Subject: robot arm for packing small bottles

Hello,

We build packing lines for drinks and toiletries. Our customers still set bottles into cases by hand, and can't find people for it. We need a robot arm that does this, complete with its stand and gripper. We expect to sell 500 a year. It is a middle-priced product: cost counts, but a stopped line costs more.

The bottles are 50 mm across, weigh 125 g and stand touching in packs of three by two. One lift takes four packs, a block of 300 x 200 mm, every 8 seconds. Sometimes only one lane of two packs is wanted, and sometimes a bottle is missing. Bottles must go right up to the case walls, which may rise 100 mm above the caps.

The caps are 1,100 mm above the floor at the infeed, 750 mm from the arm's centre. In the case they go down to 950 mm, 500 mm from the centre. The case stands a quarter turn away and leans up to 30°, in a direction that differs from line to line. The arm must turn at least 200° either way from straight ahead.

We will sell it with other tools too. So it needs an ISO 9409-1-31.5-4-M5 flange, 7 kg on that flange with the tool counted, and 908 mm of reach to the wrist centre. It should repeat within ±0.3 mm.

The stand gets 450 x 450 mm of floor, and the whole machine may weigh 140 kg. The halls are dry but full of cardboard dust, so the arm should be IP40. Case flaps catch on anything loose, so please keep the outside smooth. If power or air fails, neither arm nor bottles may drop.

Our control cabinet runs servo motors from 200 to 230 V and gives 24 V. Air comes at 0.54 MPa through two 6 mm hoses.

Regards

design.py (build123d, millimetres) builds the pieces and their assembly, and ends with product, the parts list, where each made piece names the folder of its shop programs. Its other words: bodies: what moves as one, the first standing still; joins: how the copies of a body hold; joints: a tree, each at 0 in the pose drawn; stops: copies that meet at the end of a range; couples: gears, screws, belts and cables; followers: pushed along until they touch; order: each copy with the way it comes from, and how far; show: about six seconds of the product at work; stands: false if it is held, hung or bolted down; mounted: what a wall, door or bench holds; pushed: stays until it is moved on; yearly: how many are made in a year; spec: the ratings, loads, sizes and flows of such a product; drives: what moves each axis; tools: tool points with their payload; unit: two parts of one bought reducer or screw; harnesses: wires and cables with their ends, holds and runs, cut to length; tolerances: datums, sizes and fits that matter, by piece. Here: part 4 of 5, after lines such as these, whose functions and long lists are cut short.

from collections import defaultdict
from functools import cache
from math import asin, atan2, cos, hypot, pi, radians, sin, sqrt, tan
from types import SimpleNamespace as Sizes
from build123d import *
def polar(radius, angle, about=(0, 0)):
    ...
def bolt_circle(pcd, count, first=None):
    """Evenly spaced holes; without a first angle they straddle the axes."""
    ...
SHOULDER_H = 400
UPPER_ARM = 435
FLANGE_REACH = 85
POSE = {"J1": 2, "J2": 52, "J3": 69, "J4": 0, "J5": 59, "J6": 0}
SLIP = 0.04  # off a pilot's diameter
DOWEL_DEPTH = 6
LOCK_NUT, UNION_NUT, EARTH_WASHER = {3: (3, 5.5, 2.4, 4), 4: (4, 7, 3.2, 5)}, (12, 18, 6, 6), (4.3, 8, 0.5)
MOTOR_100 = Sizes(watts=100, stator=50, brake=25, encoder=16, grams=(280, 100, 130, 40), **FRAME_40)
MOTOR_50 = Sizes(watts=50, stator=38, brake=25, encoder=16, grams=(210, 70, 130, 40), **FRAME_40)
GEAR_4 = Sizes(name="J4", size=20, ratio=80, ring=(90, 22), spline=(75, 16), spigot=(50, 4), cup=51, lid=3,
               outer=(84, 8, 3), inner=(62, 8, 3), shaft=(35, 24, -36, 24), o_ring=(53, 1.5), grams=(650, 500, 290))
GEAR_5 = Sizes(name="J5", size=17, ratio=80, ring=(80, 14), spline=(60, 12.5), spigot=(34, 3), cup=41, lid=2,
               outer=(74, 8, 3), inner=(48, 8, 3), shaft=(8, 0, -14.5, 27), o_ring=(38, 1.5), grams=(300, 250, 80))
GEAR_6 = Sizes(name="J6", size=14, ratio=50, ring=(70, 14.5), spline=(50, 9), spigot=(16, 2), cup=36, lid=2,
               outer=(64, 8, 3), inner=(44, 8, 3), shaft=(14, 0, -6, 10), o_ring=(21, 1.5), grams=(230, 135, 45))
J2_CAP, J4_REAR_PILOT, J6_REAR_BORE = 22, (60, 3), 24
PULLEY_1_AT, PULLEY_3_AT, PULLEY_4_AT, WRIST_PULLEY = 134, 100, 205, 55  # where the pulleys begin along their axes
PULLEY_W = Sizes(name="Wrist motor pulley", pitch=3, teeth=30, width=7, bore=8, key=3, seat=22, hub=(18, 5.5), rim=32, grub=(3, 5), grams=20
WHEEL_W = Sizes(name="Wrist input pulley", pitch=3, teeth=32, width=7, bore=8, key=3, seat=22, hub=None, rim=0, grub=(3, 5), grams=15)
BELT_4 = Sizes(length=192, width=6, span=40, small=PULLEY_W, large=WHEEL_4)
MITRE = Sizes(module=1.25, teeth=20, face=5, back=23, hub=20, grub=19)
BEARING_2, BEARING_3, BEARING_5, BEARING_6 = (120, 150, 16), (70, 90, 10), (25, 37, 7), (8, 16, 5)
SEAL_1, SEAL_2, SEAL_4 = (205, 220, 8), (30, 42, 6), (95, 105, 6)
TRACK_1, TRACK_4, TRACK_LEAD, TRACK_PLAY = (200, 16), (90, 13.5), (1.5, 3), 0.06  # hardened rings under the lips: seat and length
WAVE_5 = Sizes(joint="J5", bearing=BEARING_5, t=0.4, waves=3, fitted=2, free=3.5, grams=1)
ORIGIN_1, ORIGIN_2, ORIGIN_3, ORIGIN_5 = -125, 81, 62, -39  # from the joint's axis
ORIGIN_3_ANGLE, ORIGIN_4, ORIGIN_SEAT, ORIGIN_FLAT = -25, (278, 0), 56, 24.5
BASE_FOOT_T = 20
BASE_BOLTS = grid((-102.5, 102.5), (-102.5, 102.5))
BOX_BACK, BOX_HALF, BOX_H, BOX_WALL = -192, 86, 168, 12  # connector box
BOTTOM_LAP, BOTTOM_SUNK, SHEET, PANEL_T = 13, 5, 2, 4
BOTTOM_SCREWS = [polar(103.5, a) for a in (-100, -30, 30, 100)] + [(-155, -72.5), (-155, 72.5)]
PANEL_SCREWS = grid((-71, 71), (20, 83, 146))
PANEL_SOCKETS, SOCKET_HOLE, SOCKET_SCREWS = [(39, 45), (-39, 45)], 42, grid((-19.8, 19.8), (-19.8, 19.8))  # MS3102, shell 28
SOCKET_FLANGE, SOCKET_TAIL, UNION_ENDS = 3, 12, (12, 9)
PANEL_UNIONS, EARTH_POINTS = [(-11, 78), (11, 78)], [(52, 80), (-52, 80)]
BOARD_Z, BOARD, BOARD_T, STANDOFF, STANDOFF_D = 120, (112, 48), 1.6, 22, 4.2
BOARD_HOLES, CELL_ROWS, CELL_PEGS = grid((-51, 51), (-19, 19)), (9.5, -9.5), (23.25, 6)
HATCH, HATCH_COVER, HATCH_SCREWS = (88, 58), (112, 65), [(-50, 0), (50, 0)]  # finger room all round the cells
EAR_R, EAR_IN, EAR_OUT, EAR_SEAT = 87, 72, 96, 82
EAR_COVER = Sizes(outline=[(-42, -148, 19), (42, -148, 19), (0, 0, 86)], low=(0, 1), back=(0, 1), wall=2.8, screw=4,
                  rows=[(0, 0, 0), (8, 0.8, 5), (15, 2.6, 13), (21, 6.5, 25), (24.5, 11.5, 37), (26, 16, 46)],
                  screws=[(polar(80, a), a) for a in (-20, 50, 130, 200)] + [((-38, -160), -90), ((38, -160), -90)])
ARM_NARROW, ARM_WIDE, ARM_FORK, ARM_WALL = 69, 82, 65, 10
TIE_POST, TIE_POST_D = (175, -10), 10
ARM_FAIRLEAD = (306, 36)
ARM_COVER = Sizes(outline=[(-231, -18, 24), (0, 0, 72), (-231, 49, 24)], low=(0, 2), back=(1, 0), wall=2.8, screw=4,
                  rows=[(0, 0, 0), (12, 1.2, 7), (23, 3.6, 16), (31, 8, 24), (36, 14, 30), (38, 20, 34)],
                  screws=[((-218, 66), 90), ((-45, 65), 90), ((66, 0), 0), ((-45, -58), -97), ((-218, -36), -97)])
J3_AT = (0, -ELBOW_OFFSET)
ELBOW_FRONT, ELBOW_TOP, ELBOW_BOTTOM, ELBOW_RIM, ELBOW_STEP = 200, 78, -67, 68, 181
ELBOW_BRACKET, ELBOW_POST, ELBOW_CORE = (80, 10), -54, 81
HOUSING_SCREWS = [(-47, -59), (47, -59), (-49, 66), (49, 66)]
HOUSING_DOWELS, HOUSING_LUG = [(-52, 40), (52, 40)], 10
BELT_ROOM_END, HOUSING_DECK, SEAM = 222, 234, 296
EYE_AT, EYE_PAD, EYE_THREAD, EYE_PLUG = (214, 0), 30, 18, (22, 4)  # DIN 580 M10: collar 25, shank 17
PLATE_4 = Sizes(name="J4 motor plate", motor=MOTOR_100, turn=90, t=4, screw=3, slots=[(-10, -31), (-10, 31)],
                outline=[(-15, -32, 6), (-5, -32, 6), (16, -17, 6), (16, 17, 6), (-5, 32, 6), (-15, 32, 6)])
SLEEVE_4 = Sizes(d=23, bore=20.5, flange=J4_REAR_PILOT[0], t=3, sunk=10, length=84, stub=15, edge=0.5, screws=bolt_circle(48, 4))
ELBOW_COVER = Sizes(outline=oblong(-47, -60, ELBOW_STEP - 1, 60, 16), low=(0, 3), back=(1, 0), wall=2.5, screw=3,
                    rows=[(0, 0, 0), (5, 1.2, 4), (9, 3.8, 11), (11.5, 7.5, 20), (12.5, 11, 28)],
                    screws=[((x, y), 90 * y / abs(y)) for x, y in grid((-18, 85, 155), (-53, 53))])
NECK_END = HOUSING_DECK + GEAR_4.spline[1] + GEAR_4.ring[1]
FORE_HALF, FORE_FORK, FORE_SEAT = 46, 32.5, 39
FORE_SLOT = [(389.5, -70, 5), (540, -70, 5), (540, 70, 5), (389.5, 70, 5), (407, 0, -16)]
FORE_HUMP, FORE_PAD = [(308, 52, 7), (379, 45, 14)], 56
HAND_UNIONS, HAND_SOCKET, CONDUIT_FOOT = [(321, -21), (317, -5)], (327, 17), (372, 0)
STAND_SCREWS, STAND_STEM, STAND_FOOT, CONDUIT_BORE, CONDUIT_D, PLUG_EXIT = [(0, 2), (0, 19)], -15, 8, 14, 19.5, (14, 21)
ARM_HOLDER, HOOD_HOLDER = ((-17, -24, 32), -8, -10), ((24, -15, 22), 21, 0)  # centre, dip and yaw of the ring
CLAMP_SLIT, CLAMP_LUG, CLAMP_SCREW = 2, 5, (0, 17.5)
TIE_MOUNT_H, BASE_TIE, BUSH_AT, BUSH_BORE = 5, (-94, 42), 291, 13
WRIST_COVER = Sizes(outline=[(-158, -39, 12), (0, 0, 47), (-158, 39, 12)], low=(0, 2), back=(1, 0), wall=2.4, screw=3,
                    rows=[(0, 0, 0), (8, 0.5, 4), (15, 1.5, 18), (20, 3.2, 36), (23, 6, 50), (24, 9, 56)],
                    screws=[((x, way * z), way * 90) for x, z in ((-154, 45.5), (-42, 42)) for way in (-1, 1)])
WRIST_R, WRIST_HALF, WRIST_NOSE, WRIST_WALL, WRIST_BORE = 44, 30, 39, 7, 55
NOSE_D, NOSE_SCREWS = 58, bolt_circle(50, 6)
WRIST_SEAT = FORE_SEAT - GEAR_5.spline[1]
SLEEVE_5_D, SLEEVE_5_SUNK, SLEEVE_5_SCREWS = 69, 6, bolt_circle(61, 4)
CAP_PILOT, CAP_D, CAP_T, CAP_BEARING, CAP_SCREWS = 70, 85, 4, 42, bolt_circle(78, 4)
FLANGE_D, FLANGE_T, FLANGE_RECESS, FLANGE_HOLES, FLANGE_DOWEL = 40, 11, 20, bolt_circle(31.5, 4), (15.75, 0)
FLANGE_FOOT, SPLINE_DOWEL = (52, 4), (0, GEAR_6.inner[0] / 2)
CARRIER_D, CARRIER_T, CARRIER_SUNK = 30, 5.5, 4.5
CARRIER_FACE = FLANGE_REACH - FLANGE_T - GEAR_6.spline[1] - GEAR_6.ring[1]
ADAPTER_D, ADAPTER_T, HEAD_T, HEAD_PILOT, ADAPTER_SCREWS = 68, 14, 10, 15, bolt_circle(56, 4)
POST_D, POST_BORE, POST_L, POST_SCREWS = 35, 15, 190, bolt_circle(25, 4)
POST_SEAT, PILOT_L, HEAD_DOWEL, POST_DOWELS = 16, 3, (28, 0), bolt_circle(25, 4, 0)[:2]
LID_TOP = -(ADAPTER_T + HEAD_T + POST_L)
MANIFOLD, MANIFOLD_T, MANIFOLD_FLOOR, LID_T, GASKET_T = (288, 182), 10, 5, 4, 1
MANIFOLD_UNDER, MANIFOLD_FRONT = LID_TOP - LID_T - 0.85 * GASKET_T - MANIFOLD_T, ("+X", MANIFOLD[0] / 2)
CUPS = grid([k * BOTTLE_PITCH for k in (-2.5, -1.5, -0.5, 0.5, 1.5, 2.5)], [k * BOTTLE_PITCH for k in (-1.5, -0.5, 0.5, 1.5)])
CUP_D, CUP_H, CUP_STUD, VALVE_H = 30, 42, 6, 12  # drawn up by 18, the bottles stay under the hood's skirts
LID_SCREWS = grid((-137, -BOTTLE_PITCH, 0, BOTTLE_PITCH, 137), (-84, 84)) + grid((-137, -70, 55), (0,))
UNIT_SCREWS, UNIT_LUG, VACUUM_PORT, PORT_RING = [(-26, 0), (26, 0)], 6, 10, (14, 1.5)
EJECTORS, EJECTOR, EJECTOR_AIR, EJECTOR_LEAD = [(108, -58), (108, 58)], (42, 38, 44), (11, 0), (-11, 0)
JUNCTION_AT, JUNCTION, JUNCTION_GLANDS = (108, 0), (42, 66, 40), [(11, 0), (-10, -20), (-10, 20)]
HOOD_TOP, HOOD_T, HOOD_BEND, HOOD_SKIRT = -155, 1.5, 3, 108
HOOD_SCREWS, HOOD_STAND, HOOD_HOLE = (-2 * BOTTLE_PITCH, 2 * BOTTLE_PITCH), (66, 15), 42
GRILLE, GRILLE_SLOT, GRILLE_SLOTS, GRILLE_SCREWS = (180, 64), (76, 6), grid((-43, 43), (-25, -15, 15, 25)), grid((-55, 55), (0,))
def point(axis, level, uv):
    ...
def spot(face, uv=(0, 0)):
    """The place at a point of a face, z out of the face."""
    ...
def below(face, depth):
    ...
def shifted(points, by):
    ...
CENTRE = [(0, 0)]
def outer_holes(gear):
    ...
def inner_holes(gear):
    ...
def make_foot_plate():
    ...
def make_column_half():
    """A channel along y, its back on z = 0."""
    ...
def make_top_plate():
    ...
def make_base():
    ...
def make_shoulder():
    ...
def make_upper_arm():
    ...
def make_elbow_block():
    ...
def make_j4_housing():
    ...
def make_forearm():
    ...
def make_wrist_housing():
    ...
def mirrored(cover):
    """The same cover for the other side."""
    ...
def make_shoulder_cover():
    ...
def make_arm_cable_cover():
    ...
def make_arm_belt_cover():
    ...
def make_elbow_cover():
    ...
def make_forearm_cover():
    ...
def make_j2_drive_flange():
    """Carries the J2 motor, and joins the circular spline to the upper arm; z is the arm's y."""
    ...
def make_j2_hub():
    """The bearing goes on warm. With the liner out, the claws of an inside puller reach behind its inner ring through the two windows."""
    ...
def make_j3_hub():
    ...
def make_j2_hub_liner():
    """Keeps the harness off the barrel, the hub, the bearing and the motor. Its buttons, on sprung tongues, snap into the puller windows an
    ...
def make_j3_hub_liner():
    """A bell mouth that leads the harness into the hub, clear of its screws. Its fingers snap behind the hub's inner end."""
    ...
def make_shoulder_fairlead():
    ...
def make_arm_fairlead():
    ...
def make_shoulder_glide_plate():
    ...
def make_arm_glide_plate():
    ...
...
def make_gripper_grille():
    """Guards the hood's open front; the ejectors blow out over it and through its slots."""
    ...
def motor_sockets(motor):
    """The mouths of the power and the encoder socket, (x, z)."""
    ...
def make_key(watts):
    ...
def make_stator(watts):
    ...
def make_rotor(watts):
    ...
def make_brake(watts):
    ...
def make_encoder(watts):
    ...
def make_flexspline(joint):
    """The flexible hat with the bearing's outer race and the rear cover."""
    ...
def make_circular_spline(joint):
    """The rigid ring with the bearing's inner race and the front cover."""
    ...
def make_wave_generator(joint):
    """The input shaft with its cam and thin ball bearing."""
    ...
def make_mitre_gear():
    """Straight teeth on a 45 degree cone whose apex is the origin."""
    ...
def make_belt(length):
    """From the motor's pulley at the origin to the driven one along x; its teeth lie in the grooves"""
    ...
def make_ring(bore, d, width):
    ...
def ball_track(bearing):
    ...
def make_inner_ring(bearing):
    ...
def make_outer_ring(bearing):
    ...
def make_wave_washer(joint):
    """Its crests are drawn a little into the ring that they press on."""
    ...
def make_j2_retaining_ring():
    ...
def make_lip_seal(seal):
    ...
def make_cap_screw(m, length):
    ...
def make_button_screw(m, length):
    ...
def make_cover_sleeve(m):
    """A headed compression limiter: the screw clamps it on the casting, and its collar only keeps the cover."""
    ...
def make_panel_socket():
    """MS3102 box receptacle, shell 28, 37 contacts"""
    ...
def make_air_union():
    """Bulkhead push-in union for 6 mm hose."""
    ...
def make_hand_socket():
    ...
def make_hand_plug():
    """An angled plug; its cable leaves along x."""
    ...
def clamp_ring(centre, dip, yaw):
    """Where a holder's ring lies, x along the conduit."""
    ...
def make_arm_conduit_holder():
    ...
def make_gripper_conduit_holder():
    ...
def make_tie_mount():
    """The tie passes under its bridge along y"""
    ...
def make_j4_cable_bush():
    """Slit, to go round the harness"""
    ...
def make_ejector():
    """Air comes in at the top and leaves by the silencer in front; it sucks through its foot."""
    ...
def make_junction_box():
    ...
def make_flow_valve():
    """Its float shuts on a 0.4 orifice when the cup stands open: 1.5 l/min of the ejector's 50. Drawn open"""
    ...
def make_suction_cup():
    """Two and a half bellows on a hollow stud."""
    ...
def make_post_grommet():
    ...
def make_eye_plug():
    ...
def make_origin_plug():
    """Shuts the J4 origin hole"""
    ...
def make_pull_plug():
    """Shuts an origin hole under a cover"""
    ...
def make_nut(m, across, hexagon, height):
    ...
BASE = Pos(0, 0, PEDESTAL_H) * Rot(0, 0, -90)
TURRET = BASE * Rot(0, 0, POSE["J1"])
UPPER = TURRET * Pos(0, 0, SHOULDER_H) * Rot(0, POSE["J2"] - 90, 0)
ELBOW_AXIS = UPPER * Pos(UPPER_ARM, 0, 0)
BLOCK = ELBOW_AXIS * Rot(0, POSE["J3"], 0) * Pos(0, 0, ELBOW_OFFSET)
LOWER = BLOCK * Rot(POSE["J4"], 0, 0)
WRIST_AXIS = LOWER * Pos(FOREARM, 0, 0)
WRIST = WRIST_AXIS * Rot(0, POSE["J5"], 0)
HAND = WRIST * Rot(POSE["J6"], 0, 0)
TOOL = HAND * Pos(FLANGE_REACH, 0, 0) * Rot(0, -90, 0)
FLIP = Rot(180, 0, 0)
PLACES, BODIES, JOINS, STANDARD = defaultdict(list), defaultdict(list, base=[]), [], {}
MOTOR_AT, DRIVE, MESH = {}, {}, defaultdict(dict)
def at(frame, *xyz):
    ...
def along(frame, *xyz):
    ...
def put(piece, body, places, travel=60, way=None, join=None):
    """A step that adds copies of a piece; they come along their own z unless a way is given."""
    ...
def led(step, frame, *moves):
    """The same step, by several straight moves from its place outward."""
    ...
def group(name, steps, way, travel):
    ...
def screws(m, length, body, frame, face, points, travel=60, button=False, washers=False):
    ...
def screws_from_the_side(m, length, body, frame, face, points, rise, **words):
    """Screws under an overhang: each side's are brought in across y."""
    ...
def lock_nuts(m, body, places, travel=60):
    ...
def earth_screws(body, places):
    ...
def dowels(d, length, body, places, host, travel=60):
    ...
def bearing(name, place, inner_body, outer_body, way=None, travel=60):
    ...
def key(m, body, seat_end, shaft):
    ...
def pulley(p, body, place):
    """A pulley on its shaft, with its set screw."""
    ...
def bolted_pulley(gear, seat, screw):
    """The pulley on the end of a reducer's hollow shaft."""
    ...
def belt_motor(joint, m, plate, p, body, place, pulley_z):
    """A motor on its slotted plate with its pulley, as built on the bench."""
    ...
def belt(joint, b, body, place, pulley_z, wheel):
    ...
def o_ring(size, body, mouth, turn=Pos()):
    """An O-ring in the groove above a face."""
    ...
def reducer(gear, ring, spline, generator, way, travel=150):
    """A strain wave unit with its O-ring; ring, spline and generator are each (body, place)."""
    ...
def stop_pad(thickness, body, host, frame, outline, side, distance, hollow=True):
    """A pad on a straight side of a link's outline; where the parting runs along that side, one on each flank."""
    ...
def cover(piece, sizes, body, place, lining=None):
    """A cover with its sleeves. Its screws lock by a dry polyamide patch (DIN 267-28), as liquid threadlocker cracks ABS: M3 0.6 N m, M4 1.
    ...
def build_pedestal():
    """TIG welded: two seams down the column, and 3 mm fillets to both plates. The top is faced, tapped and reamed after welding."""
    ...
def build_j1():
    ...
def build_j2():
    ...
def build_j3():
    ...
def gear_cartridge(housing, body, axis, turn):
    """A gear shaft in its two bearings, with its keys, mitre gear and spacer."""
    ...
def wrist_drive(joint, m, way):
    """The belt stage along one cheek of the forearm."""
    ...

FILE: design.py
def build_wrist():
    right, left, nose = WRIST_AXIS * spot(("+Y", 0)), WRIST_AXIS * spot(("-Y", 0)), WRIST * spot(("+X", 0))
    cross, seat_5 = WRIST * spot(("-Y", 0)), spot(("+Y", FORE_SEAT))
    seat_6, half_tooth = spot(("-X", CARRIER_FACE + GEAR_6.ring[1])), 180 / MITRE.teeth
    # The flange's dowel is pressed in on the bench, so no press bears on the J6 unit.
    flange = [put("Tool flange", "tool", HAND * spot(("+X", FLANGE_REACH - FLANGE_T))),
              dowels(3, 8, "tool", HAND * spot(("-X", FLANGE_REACH - FLANGE_T + FLANGE_FOOT[1]), SPLINE_DOWEL), "Tool flange-1")]
    JOINS.extend([["Bearing 6805 inner ring-1", "Wrist sleeve-1", "press"], ["J6 wave generator-1", "Gear shaft-2", "glue"]])
    return [
        *group("wrist housing", [put("Wrist housing", "wrist", WRIST), *screws(5, 8, "wrist", WRIST, ("-Z", 7 - WRIST_R), CENTRE)], along(LOWER, 1, 0, 0), 130),
        *reducer(GEAR_5, ("forearm", WRIST_AXIS * seat_5), ("wrist", WRIST * seat_5), ("J5 input", WRIST_AXIS * seat_5), along(right)),
        *screws(3, 20, "forearm", WRIST_AXIS * seat_5, ("+Z", GEAR_5.ring[1]), outer_holes(GEAR_5)),
        *screws(3, 12, "wrist", WRIST, ("-Y", WRIST_SEAT - WRIST_WALL), inner_holes(GEAR_5), 110),
        *group("cross shaft", gear_cartridge("Wrist sleeve", "J6 cross shaft", cross, 0), along(left), 80),
        *screws(3, 8, "wrist", cross, ("+Z", WRIST_HALF - 3.2), SLEEVE_5_SCREWS),
        bearing("6805", left * Pos(0, 0, CAP_BEARING), "wrist", "forearm"),
        put("J5 wave washer", "forearm", left * Pos(0, 0, CAP_BEARING + BEARING_5[2] + WAVE_5.fitted) * FLIP, way=along(left)),
        put("J5 bearing cap", "forearm", left),
        *screws(3, 10, "forearm", left, ("+Z", FORE_HALF + CAP_T), CAP_SCREWS),
        *group("J6 shaft", gear_cartridge("J6 carrier", "J6 input", nose, half_tooth), along(nose), 80),
        *screws(3, 14, "wrist", nose, ("+Z", CARRIER_FACE - CARRIER_SUNK), NOSE_SCREWS),
        *reducer(GEAR_6, ("wrist", WRIST * seat_6), ("tool", HAND * seat_6), ("J6 input", WRIST * seat_6 * Rot(0, 0, -half_tooth)), along(nose)),
        *screws(3, 20, "wrist", WRIST * seat_6, ("-Z", 0), outer_holes(GEAR_6)),
        *group("tool flange", flange, along(nose), 60),
        *screws(3, 10, "tool", HAND, ("+X", FLANGE_REACH - FLANGE_T + FLANGE_FOOT[1]), inner_holes(GEAR_6)),
        key(MOTOR_100, "J5 input", WRIST_AXIS * seat_5 * Pos(0, 0, GEAR_5.shaft[3]), "J5 wave generator-1"),
        *pulley(WHEEL_W, "J5 input", right * Pos(0, 0, WRIST_PULLEY)),
        *wrist_drive("J5", MOTOR_100, 1),
        *pulley(WHEEL_W, "J6 cross shaft", cross * Pos(0, 0, WRIST_PULLEY)),
        *wrist_drive("J6", MOTOR_50, -1)]


def build_forearm():
    seat, sleeve, rear = spot(("+X", NECK_END - GEAR_4.ring[1])), ("-X", NECK_END + SLEEVE_4.sunk), along(BLOCK, -1, 0, 0)
    shaft, plate = BLOCK * seat * Rot(0, 0, 90), ELBOW_FRONT - PLATE_4.t
    drive = BLOCK * spot(("+X", plate), (0, BELT_4.span)) * Rot(0, 0, -90)
    housing = [put("J4 housing", "elbow", BLOCK), put("J4 lip seal", "elbow", BLOCK * spot(("+X", SEAM - SEAL_4[2] - 1)), join=("J4 housing-1", "press"))]
    forearm = [
        put("Forearm", "forearm", LOWER),
        *[stop_pad(3, "forearm", "Forearm-1", frame, FORE_SLOT, 0, 24) for frame in (LOWER, LOWER * FLIP)],
        *build_wrist(),
        put("Air union", "forearm", [LOWER * Pos(*p, FORE_PAD) for p in HAND_UNIONS]),
        put("Hand socket", "forearm", LOWER * Pos(*HAND_SOCKET, FORE_PAD)),
        put("J4 seal track", "forearm", LOWER * spot(("+X", SEAM + 1.5 - TRACK_4[1])), way=rear, join=("Forearm-1", "glue")),
        put("J4 cable sleeve", "forearm", LOWER * spot(sleeve)),
        *screws(3, 8, "forearm", LOWER, below(sleeve, -SLEEVE_4.t), SLEEVE_4.screws, 110),
        *reducer(GEAR_4, ("forearm", LOWER * seat), ("elbow", BLOCK * seat), ("J4 input", shaft), rear),
        *screws(3, 30, "forearm", LOWER * seat, ("-Z", 0), outer_holes(GEAR_4), 100),
        *group("J4 housing", housing, rear, 130),
        *screws(3, 16, "elbow", BLOCK, ("-X", HOUSING_DECK - 10), inner_holes(GEAR_4)),
        *bolted_pulley(GEAR_4, shaft, 16),
        *group("J4 drive", belt_motor("J4", MOTOR_100, PLATE_4, PULLEY_W, "elbow", drive, PULLEY_4_AT - plate), rear, 60),
        belt("J4", BELT_4, "elbow", drive, PULLEY_4_AT - plate, "J4 input pulley-1"),
        *screws(3, 10, "elbow", drive, ("-Z", 0), PLATE_4.slots, 110, washers=True)]
    return [*group("forearm", forearm, along(BLOCK, 1, 0, 0), 130), *screws(5, 20, "elbow", BLOCK, ("+X", ELBOW_FRONT + HOUSING_LUG), HOUSING_SCREWS, 110)]


PANEL_AT = BASE * spot(("+X", BOX_BACK - PANEL_T))
BOARD_AT = PANEL_AT * Pos(0, BOARD_Z, STANDOFF)


def build_panel():
    outside, back = ("-Z", 0), along(BASE, -1, 0, 0)
    panel = [
        put("Connector panel", "base", PANEL_AT),
        put("Standoff", "base", [PANEL_AT * Pos(*p) for p in shifted(BOARD_HOLES, (0, BOARD_Z))], 40, back, ("Connector panel-1", "press")),
        *[put(name, "base", PANEL_AT * spot(outside, p)) for name, p in zip(("Power socket", "Signal socket"), PANEL_SOCKETS)],
        *screws(3, 6, "base", PANEL_AT, below(outside, -SOCKET_FLANGE), [p for c in PANEL_SOCKETS for p in shifted(SOCKET_SCREWS, c)]),
        put("Air union", "base", [PANEL_AT * spot(outside, p) for p in PANEL_UNIONS]),
        put("Union nut", "base", [PANEL_AT * Pos(*p, PANEL_T) * Rot(0, 0, 30) for p in PANEL_UNIONS]),
        *earth_screws("base", [PANEL_AT * Pos(*p, PANEL_T) * Rot(0, 0, turn) for p, turn in zip(EARTH_POINTS, (180, 0))]),
        put("Battery bay", "base", PANEL_AT * Pos(0, BOARD_Z, PANEL_T)),
        put("Battery board", "base", BOARD_AT),
        *screws(3, 6, "base", BOARD_AT, ("+Z", BOARD_T), BOARD_HOLES)]
    return [*group("rear panel", panel, back, 80), *screws(4, 10, "base", PANEL_AT, outside, PANEL_SCREWS, button=True)]


def close_covers():
    hatch, bottom = PANEL_AT * spot(("-Z", 0), (0, BOARD_Z)), BOTTOM_SUNK - SHEET
    bush = put("J4 cable bush", "forearm", LOWER * spot(("+X", BUSH_AT)), join=("J4 cable sleeve-1", "press"))
    steps = [led(bush, LOWER, (30, 0, 0), (0, 100, 0)), put("Battery cover", "base", hatch), *screws(3, 6, "base", hatch, ("+Z", SHEET), HATCH_SCREWS),
             put("Bottom plate", "base", BASE * Pos(0, 0, bottom), way=[0, 0, -1]), *screws(4, 8, "base", BASE, ("-Z", bottom), BOTTOM_SCREWS, button=True),
             put("Pull plug", "shoulder", TURRET * spot(("+Y", EAR_OUT), (0, SHOULDER_H + ORIGIN_2)), join=("Shoulder-1", "press")),
             put("Pull plug", "upper arm", ELBOW_AXIS * spot(("+Y", ARM_WIDE), polar(ORIGIN_3, ORIGIN_3_ANGLE)), join=("Upper arm-1", "press")),
             *cover("Arm cable cover", ARM_COVER, "upper arm", ELBOW_AXIS * spot(("-Y", -ARM_WIDE)), "Arm glide plate"),
             *cover("Arm belt cover", mirrored(ARM_COVER), "upper arm", ELBOW_AXIS * spot(("+Y", ARM_WIDE))),
             *cover("Elbow cover", ELBOW_COVER, "elbow", BLOCK * Pos(0, 0, ELBOW_RIM), "Elbow glide plate"),
             put("Eye plug", "elbow", BLOCK * Pos(*EYE_AT, ELBOW_TOP)),
             put("Origin plug", "elbow", BLOCK * spot(("+Y", ORIGIN_SEAT), ORIGIN_4), join=("J4 housing-1", "press"))]
    for way, sign in (("-Y", -1), ("+Y", 1)):
        ear = TURRET * spot((way, sign * EAR_OUT), (0, SHOULDER_H)) * Rot(0, 0, 90 + 90 * sign)
        steps += cover("Shoulder cover", EAR_COVER, "shoulder", ear, "Shoulder glide plate" if sign < 0 else None)
        steps += cover("Forearm cover", WRIST_COVER, "forearm", WRIST_AXIS * spot((way, sign * FORE_HALF)))
    return steps


ARM_STAND, GRIPPER_STAND = LOWER * Pos(*CONDUIT_FOOT, FORE_PAD), TOOL * Pos(*HOOD_STAND, HOOD_TOP)


def conduit_clamp(piece, sizes, body, stand):
    ring = stand * clamp_ring(*sizes)
    return [put(piece, body, stand), *screws(4, 16, body, stand, ("+Z", STAND_FOOT), STAND_SCREWS, 80, washers=True),
            *screws(3, 14, body, ring, ("-Y", -CLAMP_LUG), [CLAMP_SCREW]), lock_nuts(3, body, ring * spot(("+Y", CLAMP_LUG), CLAMP_SCREW))]


def build_gripper():
    down, head, hood = along(TOOL, 0, 0, -1), -ADAPTER_T - HEAD_T, TOOL * Pos(0, 0, HOOD_TOP)
    grille = TOOL * spot(MANIFOLD_FRONT, (0, MANIFOLD_UNDER + MANIFOLD_T / 2))
    roof = [put("Gripper hood", "tool", hood),
            put("Post grommet", "tool", hood, join=("Gripper hood-1", "snap")),
            *conduit_clamp("Gripper conduit holder", HOOD_HOLDER, "tool", GRIPPER_STAND),
            lock_nuts(4, "tool", [GRIPPER_STAND * spot(("-Z", -HOOD_T), p) for p in STAND_SCREWS], 120)]
    gripper = [
        put("Gripper post", "tool", TOOL * Pos(0, 0, LID_TOP)),
        *[dowels(4, 10, "tool", [TOOL * spot(below(face, DOWEL_DEPTH + 0.5), p) for p in points], "Gripper post-1")
          for face, points in ((("+Z", head), POST_DOWELS[:1]), (("-Z", LID_TOP), POST_DOWELS))],
        put("Manifold lid", "tool", TOOL * Pos(0, 0, LID_TOP - LID_T), way=down),
        *screws(5, 16, "tool", TOOL, ("-Z", LID_TOP - LID_T), POST_SCREWS),
        put("Manifold gasket", "tool", TOOL * Pos(0, 0, LID_TOP - LID_T - GASKET_T), way=down),
        put("Manifold", "tool", TOOL * Pos(0, 0, MANIFOLD_UNDER), way=down),
        *screws(4, 12, "tool", TOOL, ("+Z", LID_TOP), LID_SCREWS),
        put("Flow valve", "tool", [TOOL * Pos(*p, MANIFOLD_UNDER) for p in CUPS], way=down),
        put("Suction cup", "tool", [TOOL * Pos(*p, MANIFOLD_UNDER - VALVE_H) for p in CUPS], way=down),
        *[o_ring(PORT_RING, "tool", TOOL * Pos(*p, LID_TOP)) for p in EJECTORS],
        put("Ejector", "tool", [TOOL * Pos(*p, LID_TOP) for p in EJECTORS]),
        put("Junction box", "tool", TOOL * Pos(*JUNCTION_AT, LID_TOP)),
        *screws(4, 10, "tool", TOOL, ("+Z", LID_TOP + UNIT_LUG), [p for c in EJECTORS + [JUNCTION_AT] for p in shifted(UNIT_SCREWS, c)]),
        *group("hood", roof, along(TOOL), 260),
        *[step for way, sign in (("-Y", -1), ("+Y", 1)) for step in screws(4, 8, "tool", hood, (way, sign * (MANIFOLD[1] / 2 + HOOD_T)), hood_screws(), button=True)],
        put("Gripper grille", "tool", grille),
        *screws(4, 8, "tool", grille, ("+Z", HOOD_T), GRILLE_SCREWS, button=True),
        put("Post head", "tool", TOOL * Pos(0, 0, head)),
        *screws(5, 16, "tool", TOOL, ("+Z", -ADAPTER_T - 5.3), POST_SCREWS)]
    # Both of the adapter's dowels are pressed in on the bench.
    adapter = [put("Tool adapter", "tool", TOOL, way=down),
               dowels(5, 12, "tool", TOOL * spot(("+Z", -DOWEL_DEPTH), (0, FLANGE_DOWEL[0])), "Tool adapter-1"),
               dowels(5, 12, "tool", TOOL * spot(("-Z", DOWEL_DEPTH - ADAPTER_T), HEAD_DOWEL), "Tool adapter-1")]
    return [
        *group("tool adapter", adapter, down, 60),
        *screws(5, 16, "tool", TOOL, ("-Z", 5.5 - ADAPTER_T), FLANGE_HOLES),
        *group("gripper", gripper, down, 60),
        *screws_from_the_side(5, 20, "tool", TOOL, ("-Z", head), ADAPTER_SCREWS, -30),
        *conduit_clamp("Arm conduit holder", ARM_HOLDER, "forearm", ARM_STAND),
        put("Hand plug", "forearm", LOWER * Pos(*HAND_SOCKET, FORE_PAD + 4) * Rot(0, 0, -65))]


ORDER = [
    *build_pedestal(),
    *group("arm", [*build_j1(), *build_j2(), *build_j3(), *build_forearm(), *build_panel(), *close_covers()], [0, 0, 1], 80),
    *screws_from_the_side(12, 40, "base", BASE, ("+Z", BASE_FOOT_T), BASE_BOLTS, 60, washers=True),
    *build_gripper()]


# ================================================================ wiring; inside the arm
ENCODER_NETS = {j: ["+5V", "GND", j + "_DP", j + "_DN", "SCREEN", "VBAT"] for j in POSE}
ENCODER_CORES = [("red", 0.08), ("black", 0.08), ("blue", 0.02), ("white", 0.02), ("grey drain", 0), ("orange", 0.01)]  # colour, amps
SIGNAL_NETS = [net for nets in ENCODER_NETS.values() for net in nets[2:4]] + ["BAT_LOW", "GND", "+5V", "GND"] + ["SCREEN"] * len(POSE)
HAND_NETS = ["HAND_24V", "HAND_0V", *[f"HAND_{way}{k}" for k in range(1, 9) for way in ("OUT", "IN")]]
MOTOR_WIRE = {750: (18, 4.8), 400: (20, 2.6), 100: (24, 0.9), 50: (24, 0.9)}  # AWG, amps
HOSE = {"kind": "blue PU air hose", "d": 6}
BUNDLE_R = 8
ARM_AXES, WRIST_AXES = list(POSE)[1:], list(POSE)[4:]
MOTOR_PLUGS = {"large motors": ARM_AXES[:2], "small motors": ARM_AXES[2:]}
# Plug pairs where the arm's harness meets the panel's and the forearm's: housing, place, the way the arm's half comes out, and its row
PANEL_PLUGS = {"large motors": ("Mini-Fit 2x6", (-128, 64, 82), (0, 0, -1), (1, 0, 0)),
               "small motors": ("Micro-Fit 2x9", (-128, 49, 82), (0, 0, -1), (1, 0, 0)),
               "hand": ("DF11 2x9", (-156, -10, 16), (0, 1, 0), (1, 0, 0))}
ELBOW_PLUGS = {"wrist motors": ("Micro-Fit 2x6", (138, 0, -24), (0, -1, 0), (1, 0, 0)),
               "wrist signals": ("DF11 2x15", (138, 0, -44), (0, -1, 0), (1, 0, 0)),
               "air 1": ("fitting", (168, 0, -42), (0, -1, 0), (1, 0, 0)),
               "air 2": ("fitting", (168, 0, -26), (0, -1, 0), (1, 0, 0))}


def end(on, by, frame, xyz, out, **words):
    return {"on": on, "by": by, "at": at(frame, *xyz), "out": along(frame, *out), **words}


def solder_cups(on, place, rings, pitch):
    """The back of a round socket: one contact in the middle, and rings of 6, 12 and 18"""
    cups = CENTRE + [p for k in range(1, rings + 1) for p in bolt_circle(2 * k * pitch, 6 * k)]
    return end(on, "solder", place, (0, 0, 0), (0, 0, 1), pins={str(k): at(place, *p, 0) for k, p in enumerate(cups, 1)})


def hold(frame, xyz, way, **words):
    return {"at": at(frame, *xyz), "along": along(frame, *way), **words}


def coil(frame, axis, centre, radius, first, quarters, start, finish):
    """Points a quarter turn apart on a coil round a joint's axis; it opens and closes as the joint turns."""
    shares = [k / abs(quarters) for k in range(abs(quarters) + 1)]
    return [at(frame, *point(axis, start + (finish - start) * s, polar(radius, first + 90 * quarters * s, centre))) for s in shares]


def plug_pairs(pairs, frame, body, other):
    way = -1 if other == "Arm" else 1
    return {name: {"by": by, "body": body, "at": at(frame, *xyz), "out": along(frame, *Vector(out) * way), "row": along(frame, *row), "mates": f"{other}.{name}"}
            for name, (by, xyz, out, row) in pairs.items()}


def motor_plugs(joints, which=("motor", "encoder")):
    return {f"{j} {name}": end(copy, plug, place, (x, 0, z), (1, 0, 0), row=along(place, 0, 1, 0), keyed="by lead length and a marker sleeve")
            for j, (m, place) in MOTOR_AT.items() if j in joints
            for name, copy, plug, (x, z) in zip(("motor", "encoder"), DRIVE[j][2:], (m.plug, "JST GH 6"), motor_sockets(m)) if name in which}


def earth_ring(k):
    place = PLACES["Earth lock washer"][k - 1]
    return end(f"Earth screw-{k}", "ring M4", place, (0, 0, 0), (1, 0, 0), row=along(place))


def motor_wires(j, source, target):
    """Phases, earth and brake of an axis; source and target are each an end, and the axes that it carries."""
    gauge, amps = MOTOR_WIRE[MOTOR_AT[j][0].watts]
    leads = [(f"{j}_U", gauge, "red", amps), (f"{j}_V", gauge, "white", amps), (f"{j}_W", gauge, "black", amps), ("PE", gauge, "green-yellow", 0),
             (f"{j}_BRAKE", 26, "yellow", 0.4), ("BRAKE_0V", 26, "brown", 0.4)]
    return [[net, *[f"{name}.{len(leads) * axes.index(j) + pin}" for name, axes in (source, target)], f"AWG{size} PTFE flex 600 V {colour}", load]
            for pin, (net, size, colour, load) in enumerate(leads, 1)]


def encoder_cable(j, source, target):
    """Supply, twisted data pair and battery lead under one screen, whose drain has a pin in every plug."""
    cores = [[net, *[str(len(ENCODER_CORES) * axes.index(j) + pin) for _, axes in (source, target)], *core]
             for pin, (net, core) in enumerate(zip(ENCODER_NETS[j], ENCODER_CORES), 1)]
    return {"kind": "6x0.08 screened twisted pair robot cable", "d": 3, "from": source[0], "to": target[0], "cores": cores}


def hand_wires(sources, targets):
    return [[net, a, b, "AWG28 PTFE flex violet", 0.4 if net.endswith("V") else 0.05] for net, a, b in zip(HAND_NETS, sources, targets)]


def pins(name, first=1, count=len(HAND_NETS)):
    return [f"{name}.{first + k}" for k in range(count)]


WRIST_HAND_PINS = pins("wrist signals", len(ENCODER_CORES) * len(WRIST_AXES) + 1)


def panel_harness():
    """Soldered on the bench. Every lead and hose that ends on the panel lets it come 100 mm off the base."""
    ends = {"power": solder_cups("Power socket-1", PANEL_AT * Pos(*PANEL_SOCKETS[0], SOCKET_TAIL), 3, 4.5),
            "signal": solder_cups("Signal socket-1", PANEL_AT * Pos(*PANEL_SOCKETS[1], SOCKET_TAIL), 3, 4.5),
            "earth": earth_ring(2), "link": {"board": "Battery board-1", "ref": "J1"}}
    ends |= {name: {**plug, "after": "@rear panel"} for name, plug in (motor_plugs(["J1"], ["motor"]) | plug_pairs(PANEL_PLUGS, BASE, "base", "Arm")).items()}
    power, screens = ("power", list(POSE)), SIGNAL_NETS.index("SCREEN") + 1
    wires = [["PE", "power.37", "earth.1", "AWG16 green-yellow"], *motor_wires("J1", power, ("J1 motor", ["J1"]))]
    wires += [wire for plug in MOTOR_PLUGS.items() for j in plug[1] for wire in motor_wires(j, power, plug)]
    wires += [[net, f"signal.{k}", f"link.{k}", "AWG26 PTFE grey", 0.5] for k, net in enumerate(SIGNAL_NETS, 1) if 2 * len(POSE) < k < screens]
    wires += hand_wires(pins("signal", screens + len(POSE) // 2), pins("hand"))
    # Two drains share each of the socket's three size 16 screen cups.
    cables = [{"kind": "3x0.08 screened twisted pair with drain", "d": 2, "from": "signal", "to": "link",
               "cores": [[net, str(a), str(b), *core] for net, core, a, b in zip(
                   ENCODER_NETS[j][2:], ENCODER_CORES[2:], (2 * k + 1, 2 * k + 2, screens + k // 2), (2 * k + 1, 2 * k + 2, screens + k))]} for k, j in enumerate(POSE)]
    runs = [["power", 72, "earth"], ["power", 160, at(BASE, -150, 30, 85), at(BASE, -160, 0, 70), "J1 motor"], ["signal", 106, "link"],
            ["power", 150, at(BASE, -148, 62, 115), "large motors"], ["power", 140, at(BASE, -144, 50, 106), "small motors"],
            ["signal", 120, at(BASE, -140, -58, 28), "hand"]]
    return {"name": "Panel", "after": "Battery board-1", "ends": ends, "runs": runs, "wires": wires, "cables": cables}


def j1_encoder_lead():
    ends = {"board": {"board": "Battery board-1", "ref": "J3"}, **motor_plugs(["J1"], ["encoder"])}
    return {"name": "J1 encoder", "after": "@forearm", "ends": ends, "runs": [["board", 200, at(BASE, -134, -52, 66), "J1 encoder"]],
            "cables": [encoder_cable("J1", ("board", ["J1"]), ("J1 encoder", ["J1"]))]}


def arm_harness():
    ends = {**plug_pairs(PANEL_PLUGS, BASE, "base", "Panel"), **plug_pairs(ELBOW_PLUGS, BLOCK, "elbow", "Forearm"), **motor_plugs(ARM_AXES[:3]),
            "shoulder earth": earth_ring(1), "panel earth": earth_ring(3), "encoders": {"board": "Battery board-1", "ref": "J2"}}
    wires, cables = [["PE", "panel earth.1", "shoulder earth.1", "AWG18 PTFE flex green-yellow"], *hand_wires(pins("hand"), WRIST_HAND_PINS)], []
    for plug in MOTOR_PLUGS.items():
        for j in plug[1]:
            wires += motor_wires(j, plug, ("wrist motors", WRIST_AXES) if j in WRIST_AXES else (f"{j} motor", [j]))
            cables.append(encoder_cable(j, ("encoders", ARM_AXES), ("wrist signals", WRIST_AXES) if j in WRIST_AXES else (f"{j} encoder", [j])))
    for k, union in enumerate(PANEL_UNIONS, 1):
        ends[f"air in {k}"] = end(f"Air union-{k + 2}", "fitting", PANEL_AT, (*union, UNION_ENDS[0]), (0, 0, 1))
        cables.append({**HOSE, "from": f"air in {k}", "to": f"air {k}"})
    holds = {"panel": hold(PLACES["Tie mount"][0], (0, 0, TIE_MOUNT_H + BUNDLE_R), (1, 0, 0), tie="Tie mount-1"),
             "base": hold(BASE, (61, 0, 25), (0, -1, 0), tie="Base cable bracket-1"),
             "shoulder": hold(TURRET, (-27, -48, 263), (0, -1, 0), tie="Shoulder cable bracket-1"),
             "bay": hold(UPPER, (TIE_POST[0], 0, TIE_POST[1] + TIE_POST_D / 2 + BUNDLE_R), (3, -1, 0), tie="Upper arm-1"),
             "elbow": hold(BLOCK, (ELBOW_BRACKET[0], -BUNDLE_R, ELBOW_POST + 20), (1, 0, 0), tie="Arm cable bracket-1")}
    runs = [["large motors", 58, "panel"], ["small motors", 62, "panel"], ["hand", 120, "panel"],
            ["panel earth", 230, at(BASE, -140, -45, 70), at(BASE, -145, 0, 26), "panel"], ["encoders", 200, at(BASE, -138, -10, 90), "panel"],
            ["air in 1", 215, at(BASE, -150, -25, 45), "panel"], ["air in 2", 205, at(BASE, -152, -12, 38), "panel"],
            {"via": ["panel", 200, at(BASE, 20, 60, 30), "base"], "cover": "ties"},
            {"via": ["base", 760, *coil(BASE, "Z", (12, 0), 46, -90, -6, 26, 66), at(BASE, 0, 0, 120), at(BASE, 0, 0, 235), "shoulder"], "cover": "braid"},
            ["shoulder", 90, at(TURRET, -14, -90, 268), "shoulder earth"],
            # Over J2 and J3 the wires, cables and hoses lie loose in cable grease, without braid or ties, so that each bends and twists by itself.
            # Both free lengths reach to the post in the middle of the upper arm; the liners and the fairleads only guide them.
            ["shoulder", 405, at(TURRET, -20, -105, 300), at(TURRET, -10, -105, 345), at(TURRET, 0, -104, 390), at(UPPER, 43, -54, -12), at(UPPER, 90, 0, -5), "bay"],
            ["bay", 440, at(UPPER, 230, -62, 8), at(UPPER, ARM_FAIRLEAD[0] - 20, -98, 10), at(UPPER, ARM_FAIRLEAD[0] + 20, -99, 10),
             at(UPPER, UPPER_ARM - 25, -98, 0), at(UPPER, UPPER_ARM, -50, 0), "elbow"],
            {"via": ["bay", 215, at(UPPER, 60, -10, 50), "J2 motor"], "cover": "ties"},
            ["bay", 245, at(UPPER, 70, -15, 40), at(UPPER, 25, -45, 45), "J2 encoder"],
            ["bay", 62, "J3 motor"], ["bay", 70, "J3 encoder"],
            ["elbow", 130, at(BLOCK, 130, 40, 5), "J4 motor"], ["elbow", 135, at(BLOCK, 114, 40, 5), "J4 encoder"],
            ["elbow", 90, at(BLOCK, 120, -34, -24), "wrist motors"], ["elbow", 92, "wrist signals"], ["elbow", 120, "air 1"], ["elbow", 120, "air 2"]]
    return {"name": "Arm", "after": "@forearm", "ends": ends, "holds": holds, "runs": runs, "wires": wires, "cables": cables}

def forearm_harness():
    """It unplugs under the elbow cover, so the forearm comes off as a unit."""
    hand = LOWER * spot(("-Z", FORE_PAD - UNION_ENDS[0]), HAND_SOCKET)
    ends, cables, hand_pins = plug_pairs(ELBOW_PLUGS, BLOCK, "elbow", "Arm") | motor_plugs(WRIST_AXES), [], []
    for k, count, y in ((1, 10, -2.5), (2, 8, 2.5)):
        ends[f"hand {k}"] = end("Hand socket-1", f"JST SH {count}", hand, (0, y, 0), (0, 0, 1), row=along(hand, 1, 0, 0))
        ends[f"air out {k}"] = end(f"Air union-{k}", "fitting", LOWER, (*HAND_UNIONS[k - 1], FORE_PAD - UNION_ENDS[0]), (0, 0, -1))
        hand_pins += pins(f"hand {k}", count=count)
        cables.append({**HOSE, "from": f"air {k}", "to": f"air out {k}"})
    wires = hand_wires(WRIST_HAND_PINS, hand_pins)
    for j in WRIST_AXES:
        wires += motor_wires(j, ("wrist motors", WRIST_AXES), (f"{j} motor", [j]))
        cables.append(encoder_cable(j, ("wrist signals", WRIST_AXES), (f"{j} encoder", [j])))
    holds = {"elbow": hold(BLOCK, (ELBOW_BRACKET[0], BUNDLE_R, ELBOW_POST + 20), (1, 0, 0), tie="Arm cable bracket-1"),
             "forearm": hold(LOWER, (BUSH_AT, 0, 0), (1, 0, 0), by="J4 cable bush-1", after="J4 cable bush-1")}
    runs = [["wrist motors", 75, "elbow"], ["wrist signals", 92, "elbow"], ["air 1", 120, "elbow"], ["air 2", 120, "elbow"],
            # The J4 loop follows the back of the elbow block on its drive side, clear of the wires that come in through the J3 hub.
            {"via": ["elbow", 600, at(BLOCK, 30, 20, -66), *coil(BLOCK, "Y", J3_AT, 44, 270, -1, 24, 24), at(BLOCK, -25, 16, 40), at(BLOCK, 35, 8, 50),
                     at(BLOCK, 110, 0, 0), at(BLOCK, 190, 0, 0), "forearm"], "cover": "braid"},
            ["forearm", 70, "J5 motor"], ["forearm", 85, "J5 encoder"], ["forearm", 65, "J6 motor"], ["forearm", 75, "J6 encoder"],
            ["forearm", 70, "hand 1"], ["forearm", 65, "hand 2"], ["forearm", 68, "air out 1"], ["forearm", 60, "air out 2"]]
    return {"name": "Forearm", "after": "@forearm", "ends": ends, "holds": holds, "runs": runs, "wires": wires, "cables": cables}


def gripper_harness():
    box = TOOL * Pos(*JUNCTION_AT, LID_TOP + JUNCTION[2] + 5)
    ends = {"plug": end("Hand socket-1", "M17 17", PLACES["Hand plug"][0], (PLUG_EXIT[0], 0, PLUG_EXIT[1]), (1, 0, 0), drawn="Hand plug-1", fitted_in_place=True),
            "box": end("Junction box-1", "lead", box, (*JUNCTION_GLANDS[0], 0), (0, 0, 1))}
    colours = ("brown", "blue", "white", "green", "yellow", "grey")
    cables = [{"kind": "6x0.14 robot cable", "d": 4, "from": "plug", "to": "box",
               "cores": [[net, str(k), str(k), colour, 0.2] for k, (net, colour) in enumerate(zip(HAND_NETS, colours), 1)]}]
    holds = {name: hold(stand * clamp_ring(*ring), (0, 0, 0), (1, 0, 0), by=f"{name} conduit holder-1")
             for name, stand, ring in (("Arm", ARM_STAND, ARM_HOLDER), ("Gripper", GRIPPER_STAND, HOOD_HOLDER))}
    runs = [["plug", 41, "Arm"], ["union 1", 49, "Arm"], ["union 2", 59, "Arm"],
            {"via": ["Arm", 596, at(LOWER, 490, -36, 115), at(LOWER, 590, -20, 20), "Gripper"], "cover": f"conduit {CONDUIT_BORE}"},
            ["Gripper", 51, "box"], {"via": ["Gripper", 175, at(TOOL, 118, -30, -112), at(TOOL, 96, -72, -118), "ejector 1"], "cover": "sleeve"},
            {"via": ["Gripper", 97, "ejector 2"], "cover": "sleeve"}]
    for k in (1, 2):
        ends[f"union {k}"] = end(f"Air union-{k}", "fitting", LOWER, (*HAND_UNIONS[k - 1], FORE_PAD + UNION_ENDS[1]), (0, 0, 1))
        ends[f"ejector {k}"] = end(f"Ejector-{k}", "fitting", PLACES["Ejector"][k - 1], (*EJECTOR_AIR, EJECTOR[2] + 6), (0, 0, 1))
        cables.append({**HOSE, "from": f"union {k}", "to": f"ejector {k}"})
    return {"name": "Gripper", "ends": ends, "holds": holds, "runs": runs, "cables": cables}


def ejector_lead(k):
    ends = {"box": end("Junction box-1", "M8 4", PLACES["Junction box"][0], (*JUNCTION_GLANDS[k], JUNCTION[2] + 5), (0, 0, 1)),
            "ejector": end(f"Ejector-{k}", "lead", PLACES["Ejector"][k - 1], (*EJECTOR_LEAD, EJECTOR[2] + 3), (0, 0, 1))}
    cores = zip(("HAND_24V", f"HAND_OUT{k}", "HAND_0V", f"HAND_IN{k}"), ("brown", "white", "blue", "black"))
    cable = {"kind": "4x0.14 cable", "d": 3.5, "from": "box", "to": "ejector", "cores": [[net, str(pin), str(pin), colour, 0.1] for pin, (net, colour) in enumerate(cores, 1)]}
    return {"name": f"Ejector lead {k}", "ends": ends, "runs": [["box", 85, "ejector"]], "cables": [cable]}


HARNESSES = [arm_harness(), forearm_harness(), j1_encoder_lead(), panel_harness(), gripper_harness(), ejector_lead(1), ejector_lead(2)]


if __name__ == "__main__":
    assembly = Compound(children=[
        PLACES["Foot plate"][0] * make_foot_plate(),  # Foot plate-1
        *[place * make_column_half() for place in PLACES["Column half"]],  # Column half
        PLACES["Top plate"][0] * make_top_plate(),  # Top plate-1
        PLACES["Shoulder"][0] * make_shoulder(),  # Shoulder-1
        PLACES["J1 seal track"][0] * make_j1_seal_track(),  # J1 seal track-1
        PLACES["J1 cable sleeve"][0] * make_j1_cable_sleeve(),  # J1 cable sleeve-1
        PLACES["J1 flexspline"][0] * make_flexspline("J1"),  # J1 flexspline-1
        PLACES["J1 circular spline"][0] * make_circular_spline("J1"),  # J1 circular spline-1
        PLACES["J1 wave generator"][0] * make_wave_generator("J1"),  # J1 wave generator-1
        PLACES["J1 striker"][0] * make_j1_striker(),  # J1 striker-1
        PLACES["Base"][0] * make_base(),  # Base-1
        PLACES["Tie mount"][0] * make_tie_mount(),  # Tie mount-1
        PLACES["J1 stop block"][0] * make_j1_stop_block(),  # J1 stop block-1
        *[place * make_j1_buffer() for place in PLACES["J1 buffer"]],  # J1 buffer
        PLACES["J1 dog ring"][0] * make_j1_dog_ring(),  # J1 dog ring-1
        PLACES["J1 lip seal"][0] * make_lip_seal(SEAL_1),  # J1 lip seal-1
        PLACES["J1 input pulley"][0] * make_j1_input_pulley(),  # J1 input pulley-1
        *[place * make_stator(750) for place in PLACES["Stator 750 W"]],  # Stator 750 W
        *[place * make_rotor(750) for place in PLACES["Rotor 750 W"]],  # Rotor 750 W
        *[place * make_brake(750) for place in PLACES["Brake 750 W"]],  # Brake 750 W
        *[place * make_encoder(750) for place in PLACES["Encoder 750 W"]],  # Encoder 750 W
        *[place * make_key(750) for place in PLACES["Key 6x18"]],  # Key 6x18
        PLACES["J1 motor plate"][0] * make_j1_motor_plate(),  # J1 motor plate-1
        PLACES["J1 motor pulley"][0] * make_pulley("J1 motor pulley"),  # J1 motor pulley-1
        PLACES["Belt 425"][0] * make_belt(425),  # Belt 425-1
        PLACES["Base cable bracket"][0] * make_base_cable_bracket(),  # Base cable bracket-1
        PLACES["Upper arm"][0] * make_upper_arm(),  # Upper arm-1
        PLACES["J2 drive flange"][0] * make_j2_drive_flange(),  # J2 drive flange-1
        PLACES["J2 shaft seal"][0] * make_lip_seal(SEAL_2),  # J2 shaft seal-1
        PLACES["J2 flexspline"][0] * make_flexspline("J2"),  # J2 flexspline-1
        PLACES["J2 circular spline"][0] * make_circular_spline("J2"),  # J2 circular spline-1
        PLACES["J2 wave generator"][0] * make_wave_generator("J2"),  # J2 wave generator-1
        PLACES["J2 sealing cap"][0] * make_ring(0, J2_CAP, 4),  # J2 sealing cap-1
        *[place * make_cap_screw(5, 5) for place in PLACES["Oil plug"]],  # Oil plug
        PLACES["J2 hub"][0] * make_j2_hub(),  # J2 hub-1
        PLACES["J2 hub liner"][0] * make_j2_hub_liner(),  # J2 hub liner-1
        PLACES["Bearing 6824 outer ring"][0] * make_outer_ring(BEARING_2),  # Bearing 6824 outer ring-1
        PLACES["Bearing 6824 inner ring"][0] * make_inner_ring(BEARING_2),  # Bearing 6824 inner ring-1
        PLACES["J2 wave washer"][0] * make_wave_washer("J2"),  # J2 wave washer-1
        PLACES["J2 retaining ring"][0] * make_j2_retaining_ring(),  # J2 retaining ring-1
        PLACES["Shoulder cable bracket"][0] * make_shoulder_cable_bracket(),  # Shoulder cable bracket-1
        *[place * make_ring(*EARTH_WASHER) for place in PLACES["Earth lock washer"]],  # Earth lock washer
        *[place * make_cap_screw(4, 6) for place in PLACES["Earth screw"]],  # Earth screw
        PLACES["Elbow block"][0] * make_elbow_block(),  # Elbow block-1
        PLACES["Arm cable bracket"][0] * make_arm_cable_bracket(),  # Arm cable bracket-1
        PLACES["Arm fairlead"][0] * make_arm_fairlead(),  # Arm fairlead-1
        PLACES["Shoulder fairlead"][0] * make_shoulder_fairlead(),  # Shoulder fairlead-1
        PLACES["Shoulder glide plate"][0] * make_shoulder_glide_plate(),  # Shoulder glide plate-1
        PLACES["Arm glide plate"][0] * make_arm_glide_plate(),  # Arm glide plate-1
        PLACES["Elbow glide plate"][0] * make_elbow_glide_plate(),  # Elbow glide plate-1
        PLACES["J3 wave washer"][0] * make_wave_washer("J3"),  # J3 wave washer-1
        PLACES["J3 flexspline"][0] * make_flexspline("J3"),  # J3 flexspline-1
        PLACES["J3 circular spline"][0] * make_circular_spline("J3"),  # J3 circular spline-1
        PLACES["J3 wave generator"][0] * make_wave_generator("J3"),  # J3 wave generator-1
        PLACES["J3 hub"][0] * make_j3_hub(),  # J3 hub-1
        PLACES["J3 hub liner"][0] * make_j3_hub_liner(),  # J3 hub liner-1
        PLACES["Bearing 6814 outer ring"][0] * make_outer_ring(BEARING_3),  # Bearing 6814 outer ring-1
        PLACES["Bearing 6814 inner ring"][0] * make_inner_ring(BEARING_3),  # Bearing 6814 inner ring-1
        *[place * make_key(400) for place in PLACES["Key 5x12"]],  # Key 5x12
        PLACES["J3 input pulley"][0] * make_pulley("J3 input pulley"),  # J3 input pulley-1
        PLACES["Stator 400 W"][0] * make_stator(400),  # Stator 400 W-1
        PLACES["Rotor 400 W"][0] * make_rotor(400),  # Rotor 400 W-1
        PLACES["Brake 400 W"][0] * make_brake(400),  # Brake 400 W-1
        PLACES["Encoder 400 W"][0] * make_encoder(400),  # Encoder 400 W-1
        PLACES["J3 motor plate"][0] * make_j3_motor_plate(),  # J3 motor plate-1
        PLACES["J3 motor pulley"][0] * make_pulley("J3 motor pulley"),  # J3 motor pulley-1
        PLACES["Belt 530"][0] * make_belt(530),  # Belt 530-1
        PLACES["J4 housing"][0] * make_j4_housing(),  # J4 housing-1
        PLACES["J4 lip seal"][0] * make_lip_seal(SEAL_4),  # J4 lip seal-1
        PLACES["Forearm"][0] * make_forearm(),  # Forearm-1
        PLACES["Wrist housing"][0] * make_wrist_housing(),  # Wrist housing-1
        PLACES["J5 flexspline"][0] * make_flexspline("J5"),  # J5 flexspline-1
        PLACES["J5 circular spline"][0] * make_circular_spline("J5"),  # J5 circular spline-1
        PLACES["J5 wave generator"][0] * make_wave_generator("J5"),  # J5 wave generator-1
        PLACES["Wrist sleeve"][0] * make_wrist_sleeve(),  # Wrist sleeve-1
        *[place * make_ring(ball_track(BEARING_6) + 2 * SLIP, *BEARING_6[1:]) for place in PLACES["Bearing 688 outer ring"]],  # Bearing 688 outer ring
        *[place * make_ring(BEARING_6[0], ball_track(BEARING_6), BEARING_6[2]) for place in PLACES["Bearing 688 inner ring"]],  # Bearing 688 inner ring
        *[place * make_gear_shaft() for place in PLACES["Gear shaft"]],  # Gear shaft
        *[place * make_key(100) for place in PLACES["Key 3x8"]],  # Key 3x8
        *[place * make_mitre_gear() for place in PLACES["Mitre gear"]],  # Mitre gear
        *[place * make_shaft_spacer() for place in PLACES["Shaft spacer"]],  # Shaft spacer
        PLACES["Bearing 6805 outer ring"][0] * make_outer_ring(BEARING_5),  # Bearing 6805 outer ring-1
        PLACES["Bearing 6805 inner ring"][0] * make_inner_ring(BEARING_5),  # Bearing 6805 inner ring-1
        PLACES["J5 wave washer"][0] * make_wave_washer("J5"),  # J5 wave washer-1
        PLACES["J5 bearing cap"][0] * make_j5_bearing_cap(),  # J5 bearing cap-1
        PLACES["J6 carrier"][0] * make_j6_carrier(),  # J6 carrier-1
        PLACES["J6 flexspline"][0] * make_flexspline("J6"),  # J6 flexspline-1
        PLACES["J6 circular spline"][0] * make_circular_spline("J6"),  # J6 circular spline-1
        PLACES["J6 wave generator"][0] * make_wave_generator("J6"),  # J6 wave generator-1
        PLACES["Tool flange"][0] * make_tool_flange(),  # Tool flange-1
        *[place * make_pulley("Wrist input pulley") for place in PLACES["Wrist input pulley"]],  # Wrist input pulley
        *[place * make_stator(100) for place in PLACES["Stator 100 W"]],  # Stator 100 W
        *[place * make_rotor(100) for place in PLACES["Rotor 100 W"]],  # Rotor 100 W
        *[place * make_brake(100) for place in PLACES["Brake 100 W"]],  # Brake 100 W
        *[place * make_encoder(100) for place in PLACES["Encoder 100 W"]],  # Encoder 100 W
        *[place * make_wrist_motor_plate() for place in PLACES["Wrist motor plate"]],  # Wrist motor plate
        *[place * make_pulley("Wrist motor pulley") for place in PLACES["Wrist motor pulley"]],  # Wrist motor pulley
        *[place * make_belt(288) for place in PLACES["Belt 288"]],  # Belt 288
        PLACES["Stator 50 W"][0] * make_stator(50),  # Stator 50 W-1
        PLACES["Rotor 50 W"][0] * make_rotor(50),  # Rotor 50 W-1
        PLACES["Brake 50 W"][0] * make_brake(50),  # Brake 50 W-1
        PLACES["Encoder 50 W"][0] * make_encoder(50),  # Encoder 50 W-1
        *[place * make_air_union() for place in PLACES["Air union"]],  # Air union
        PLACES["Hand socket"][0] * make_hand_socket(),  # Hand socket-1
        PLACES["J4 seal track"][0] * make_j4_seal_track(),  # J4 seal track-1
        PLACES["J4 cable sleeve"][0] * make_j4_cable_sleeve(),  # J4 cable sleeve-1
        PLACES["J4 flexspline"][0] * make_flexspline("J4"),  # J4 flexspline-1
        PLACES["J4 circular spline"][0] * make_circular_spline("J4"),  # J4 circular spline-1
        PLACES["J4 wave generator"][0] * make_wave_generator("J4"),  # J4 wave generator-1
        PLACES["J4 input pulley"][0] * make_j4_input_pulley(),  # J4 input pulley-1
        PLACES["J4 motor plate"][0] * make_j4_motor_plate(),  # J4 motor plate-1
        PLACES["Belt 192"][0] * make_belt(192),  # Belt 192-1
        PLACES["Connector panel"][0] * make_connector_panel(),  # Connector panel-1
        *[place * make_ring(3, STANDOFF_D, STANDOFF) for place in PLACES["Standoff"]],  # Standoff
        PLACES["Power socket"][0] * make_panel_socket(),  # Power socket-1
        PLACES["Signal socket"][0] * make_panel_socket(),  # Signal socket-1
        *[place * make_nut(*UNION_NUT) for place in PLACES["Union nut"]],  # Union nut
        PLACES["Battery bay"][0] * make_battery_bay(),  # Battery bay-1
        PLACES["Battery board"][0] * make_battery_board(),  # Battery board-1
        PLACES["J4 cable bush"][0] * make_j4_cable_bush(),  # J4 cable bush-1
        PLACES["Battery cover"][0] * make_battery_cover(),  # Battery cover-1
        PLACES["Bottom plate"][0] * make_bottom_plate(),  # Bottom plate-1
        PLACES["Arm cable cover"][0] * make_arm_cable_cover(),  # Arm cable cover-1
        PLACES["Arm belt cover"][0] * make_arm_belt_cover(),  # Arm belt cover-1
        PLACES["Elbow cover"][0] * make_elbow_cover(),  # Elbow cover-1
        PLACES["Eye plug"][0] * make_eye_plug(),  # Eye plug-1
        PLACES["Origin plug"][0] * make_origin_plug(),  # Origin plug-1
        *[place * make_pull_plug() for place in PLACES["Pull plug"]],  # Pull plug
        *[place * make_shoulder_cover() for place in PLACES["Shoulder cover"]],  # Shoulder cover
        *[place * make_forearm_cover() for place in PLACES["Forearm cover"]],  # Forearm cover
        PLACES["Gripper hood"][0] * make_gripper_hood(),  # Gripper hood-1
        PLACES["Post grommet"][0] * make_post_grommet(),  # Post grommet-1
        PLACES["Gripper conduit holder"][0] * make_gripper_conduit_holder(),  # Gripper conduit holder-1
        PLACES["Gripper post"][0] * make_gripper_post(),  # Gripper post-1
        PLACES["Manifold lid"][0] * make_manifold_lid(),  # Manifold lid-1
        PLACES["Manifold gasket"][0] * make_manifold_gasket(),  # Manifold gasket-1
        PLACES["Manifold"][0] * make_manifold(),  # Manifold-1
        *[place * make_flow_valve() for place in PLACES["Flow valve"]],  # Flow valve
        *[place * make_suction_cup() for place in PLACES["Suction cup"]],  # Suction cup
        *[place * make_ejector() for place in PLACES["Ejector"]],  # Ejector
        PLACES["Junction box"][0] * make_junction_box(),  # Junction box-1
        PLACES["Gripper grille"][0] * make_gripper_grille(),  # Gripper grille-1
        PLACES["Post head"][0] * make_post_head(),  # Post head-1
        PLACES["Tool adapter"][0] * make_tool_adapter(),  # Tool adapter-1
        PLACES["Arm conduit holder"][0] * make_arm_conduit_holder(),  # Arm conduit holder-1
        PLACES["Hand plug"][0] * make_hand_plug(),  # Hand plug-1
        *[place * make_cover_sleeve(3) for place in PLACES["Cover sleeve M3"]],  # Cover sleeve M3
        *[place * make_cover_sleeve(4) for place in PLACES["Cover sleeve M4"]],  # Cover sleeve M4
        *[place * make_cap_screw(3, 8) for place in PLACES["Cover screw M3"]],  # Cover screw M3
        *[place * make_cap_screw(4, 10) for place in PLACES["Cover screw M4"]],  # Cover screw M4
        *[place * make_button_screw(4, 8) for place in PLACES["Button screw M4x8"]],  # Button screw M4x8
        *[place * make_button_screw(4, 10) for place in PLACES["Button screw M4x10"]],  # Button screw M4x10
        *[place * make_cap_screw(3, 6) for place in PLACES["Cap screw M3x6"]],  # Cap screw M3x6
        *[place * make_cap_screw(3, 8) for place in PLACES["Cap screw M3x8"]],  # Cap screw M3x8
        *[place * make_cap_screw(3, 10) for place in PLACES["Cap screw M3x10"]],  # Cap screw M3x10
        *[place * make_cap_screw(3, 12) for place in PLACES["Cap screw M3x12"]],  # Cap screw M3x12
        *[place * make_cap_screw(3, 14) for place in PLACES["Cap screw M3x14"]],  # Cap screw M3x14
        *[place * make_cap_screw(3, 16) for place in PLACES["Cap screw M3x16"]],  # Cap screw M3x16
        *[place * make_cap_screw(3, 20) for place in PLACES["Cap screw M3x20"]],  # Cap screw M3x20
        *[place * make_cap_screw(3, 30) for place in PLACES["Cap screw M3x30"]],  # Cap screw M3x30
        *[place * make_cap_screw(4, 8) for place in PLACES["Cap screw M4x8"]],  # Cap screw M4x8
        *[place * make_cap_screw(4, 10) for place in PLACES["Cap screw M4x10"]],  # Cap screw M4x10
        *[place * make_cap_screw(4, 12) for place in PLACES["Cap screw M4x12"]],  # Cap screw M4x12
        *[place * make_cap_screw(4, 16) for place in PLACES["Cap screw M4x16"]],  # Cap screw M4x16
        *[place * make_cap_screw(4, 20) for place in PLACES["Cap screw M4x20"]],  # Cap screw M4x20
        *[place * make_cap_screw(4, 30) for place in PLACES["Cap screw M4x30"]],  # Cap screw M4x30
        PLACES["Cap screw M5x8"][0] * make_cap_screw(5, 8),  # Cap screw M5x8-1
        *[place * make_cap_screw(5, 12) for place in PLACES["Cap screw M5x12"]],  # Cap screw M5x12
        *[place * make_cap_screw(5, 14) for place in PLACES["Cap screw M5x14"]],  # Cap screw M5x14
        *[place * make_cap_screw(5, 16) for place in PLACES["Cap screw M5x16"]],  # Cap screw M5x16
        *[place * make_cap_screw(5, 20) for place in PLACES["Cap screw M5x20"]],  # Cap screw M5x20
        *[place * make_cap_screw(5, 35) for place in PLACES["Cap screw M5x35"]],  # Cap screw M5x35
        *[place * make_cap_screw(6, 14) for place in PLACES["Cap screw M6x14"]],  # Cap screw M6x14
        *[place * make_cap_screw(6, 16) for place in PLACES["Cap screw M6x16"]],  # Cap screw M6x16
        *[place * make_cap_screw(6, 20) for place in PLACES["Cap screw M6x20"]],  # Cap screw M6x20
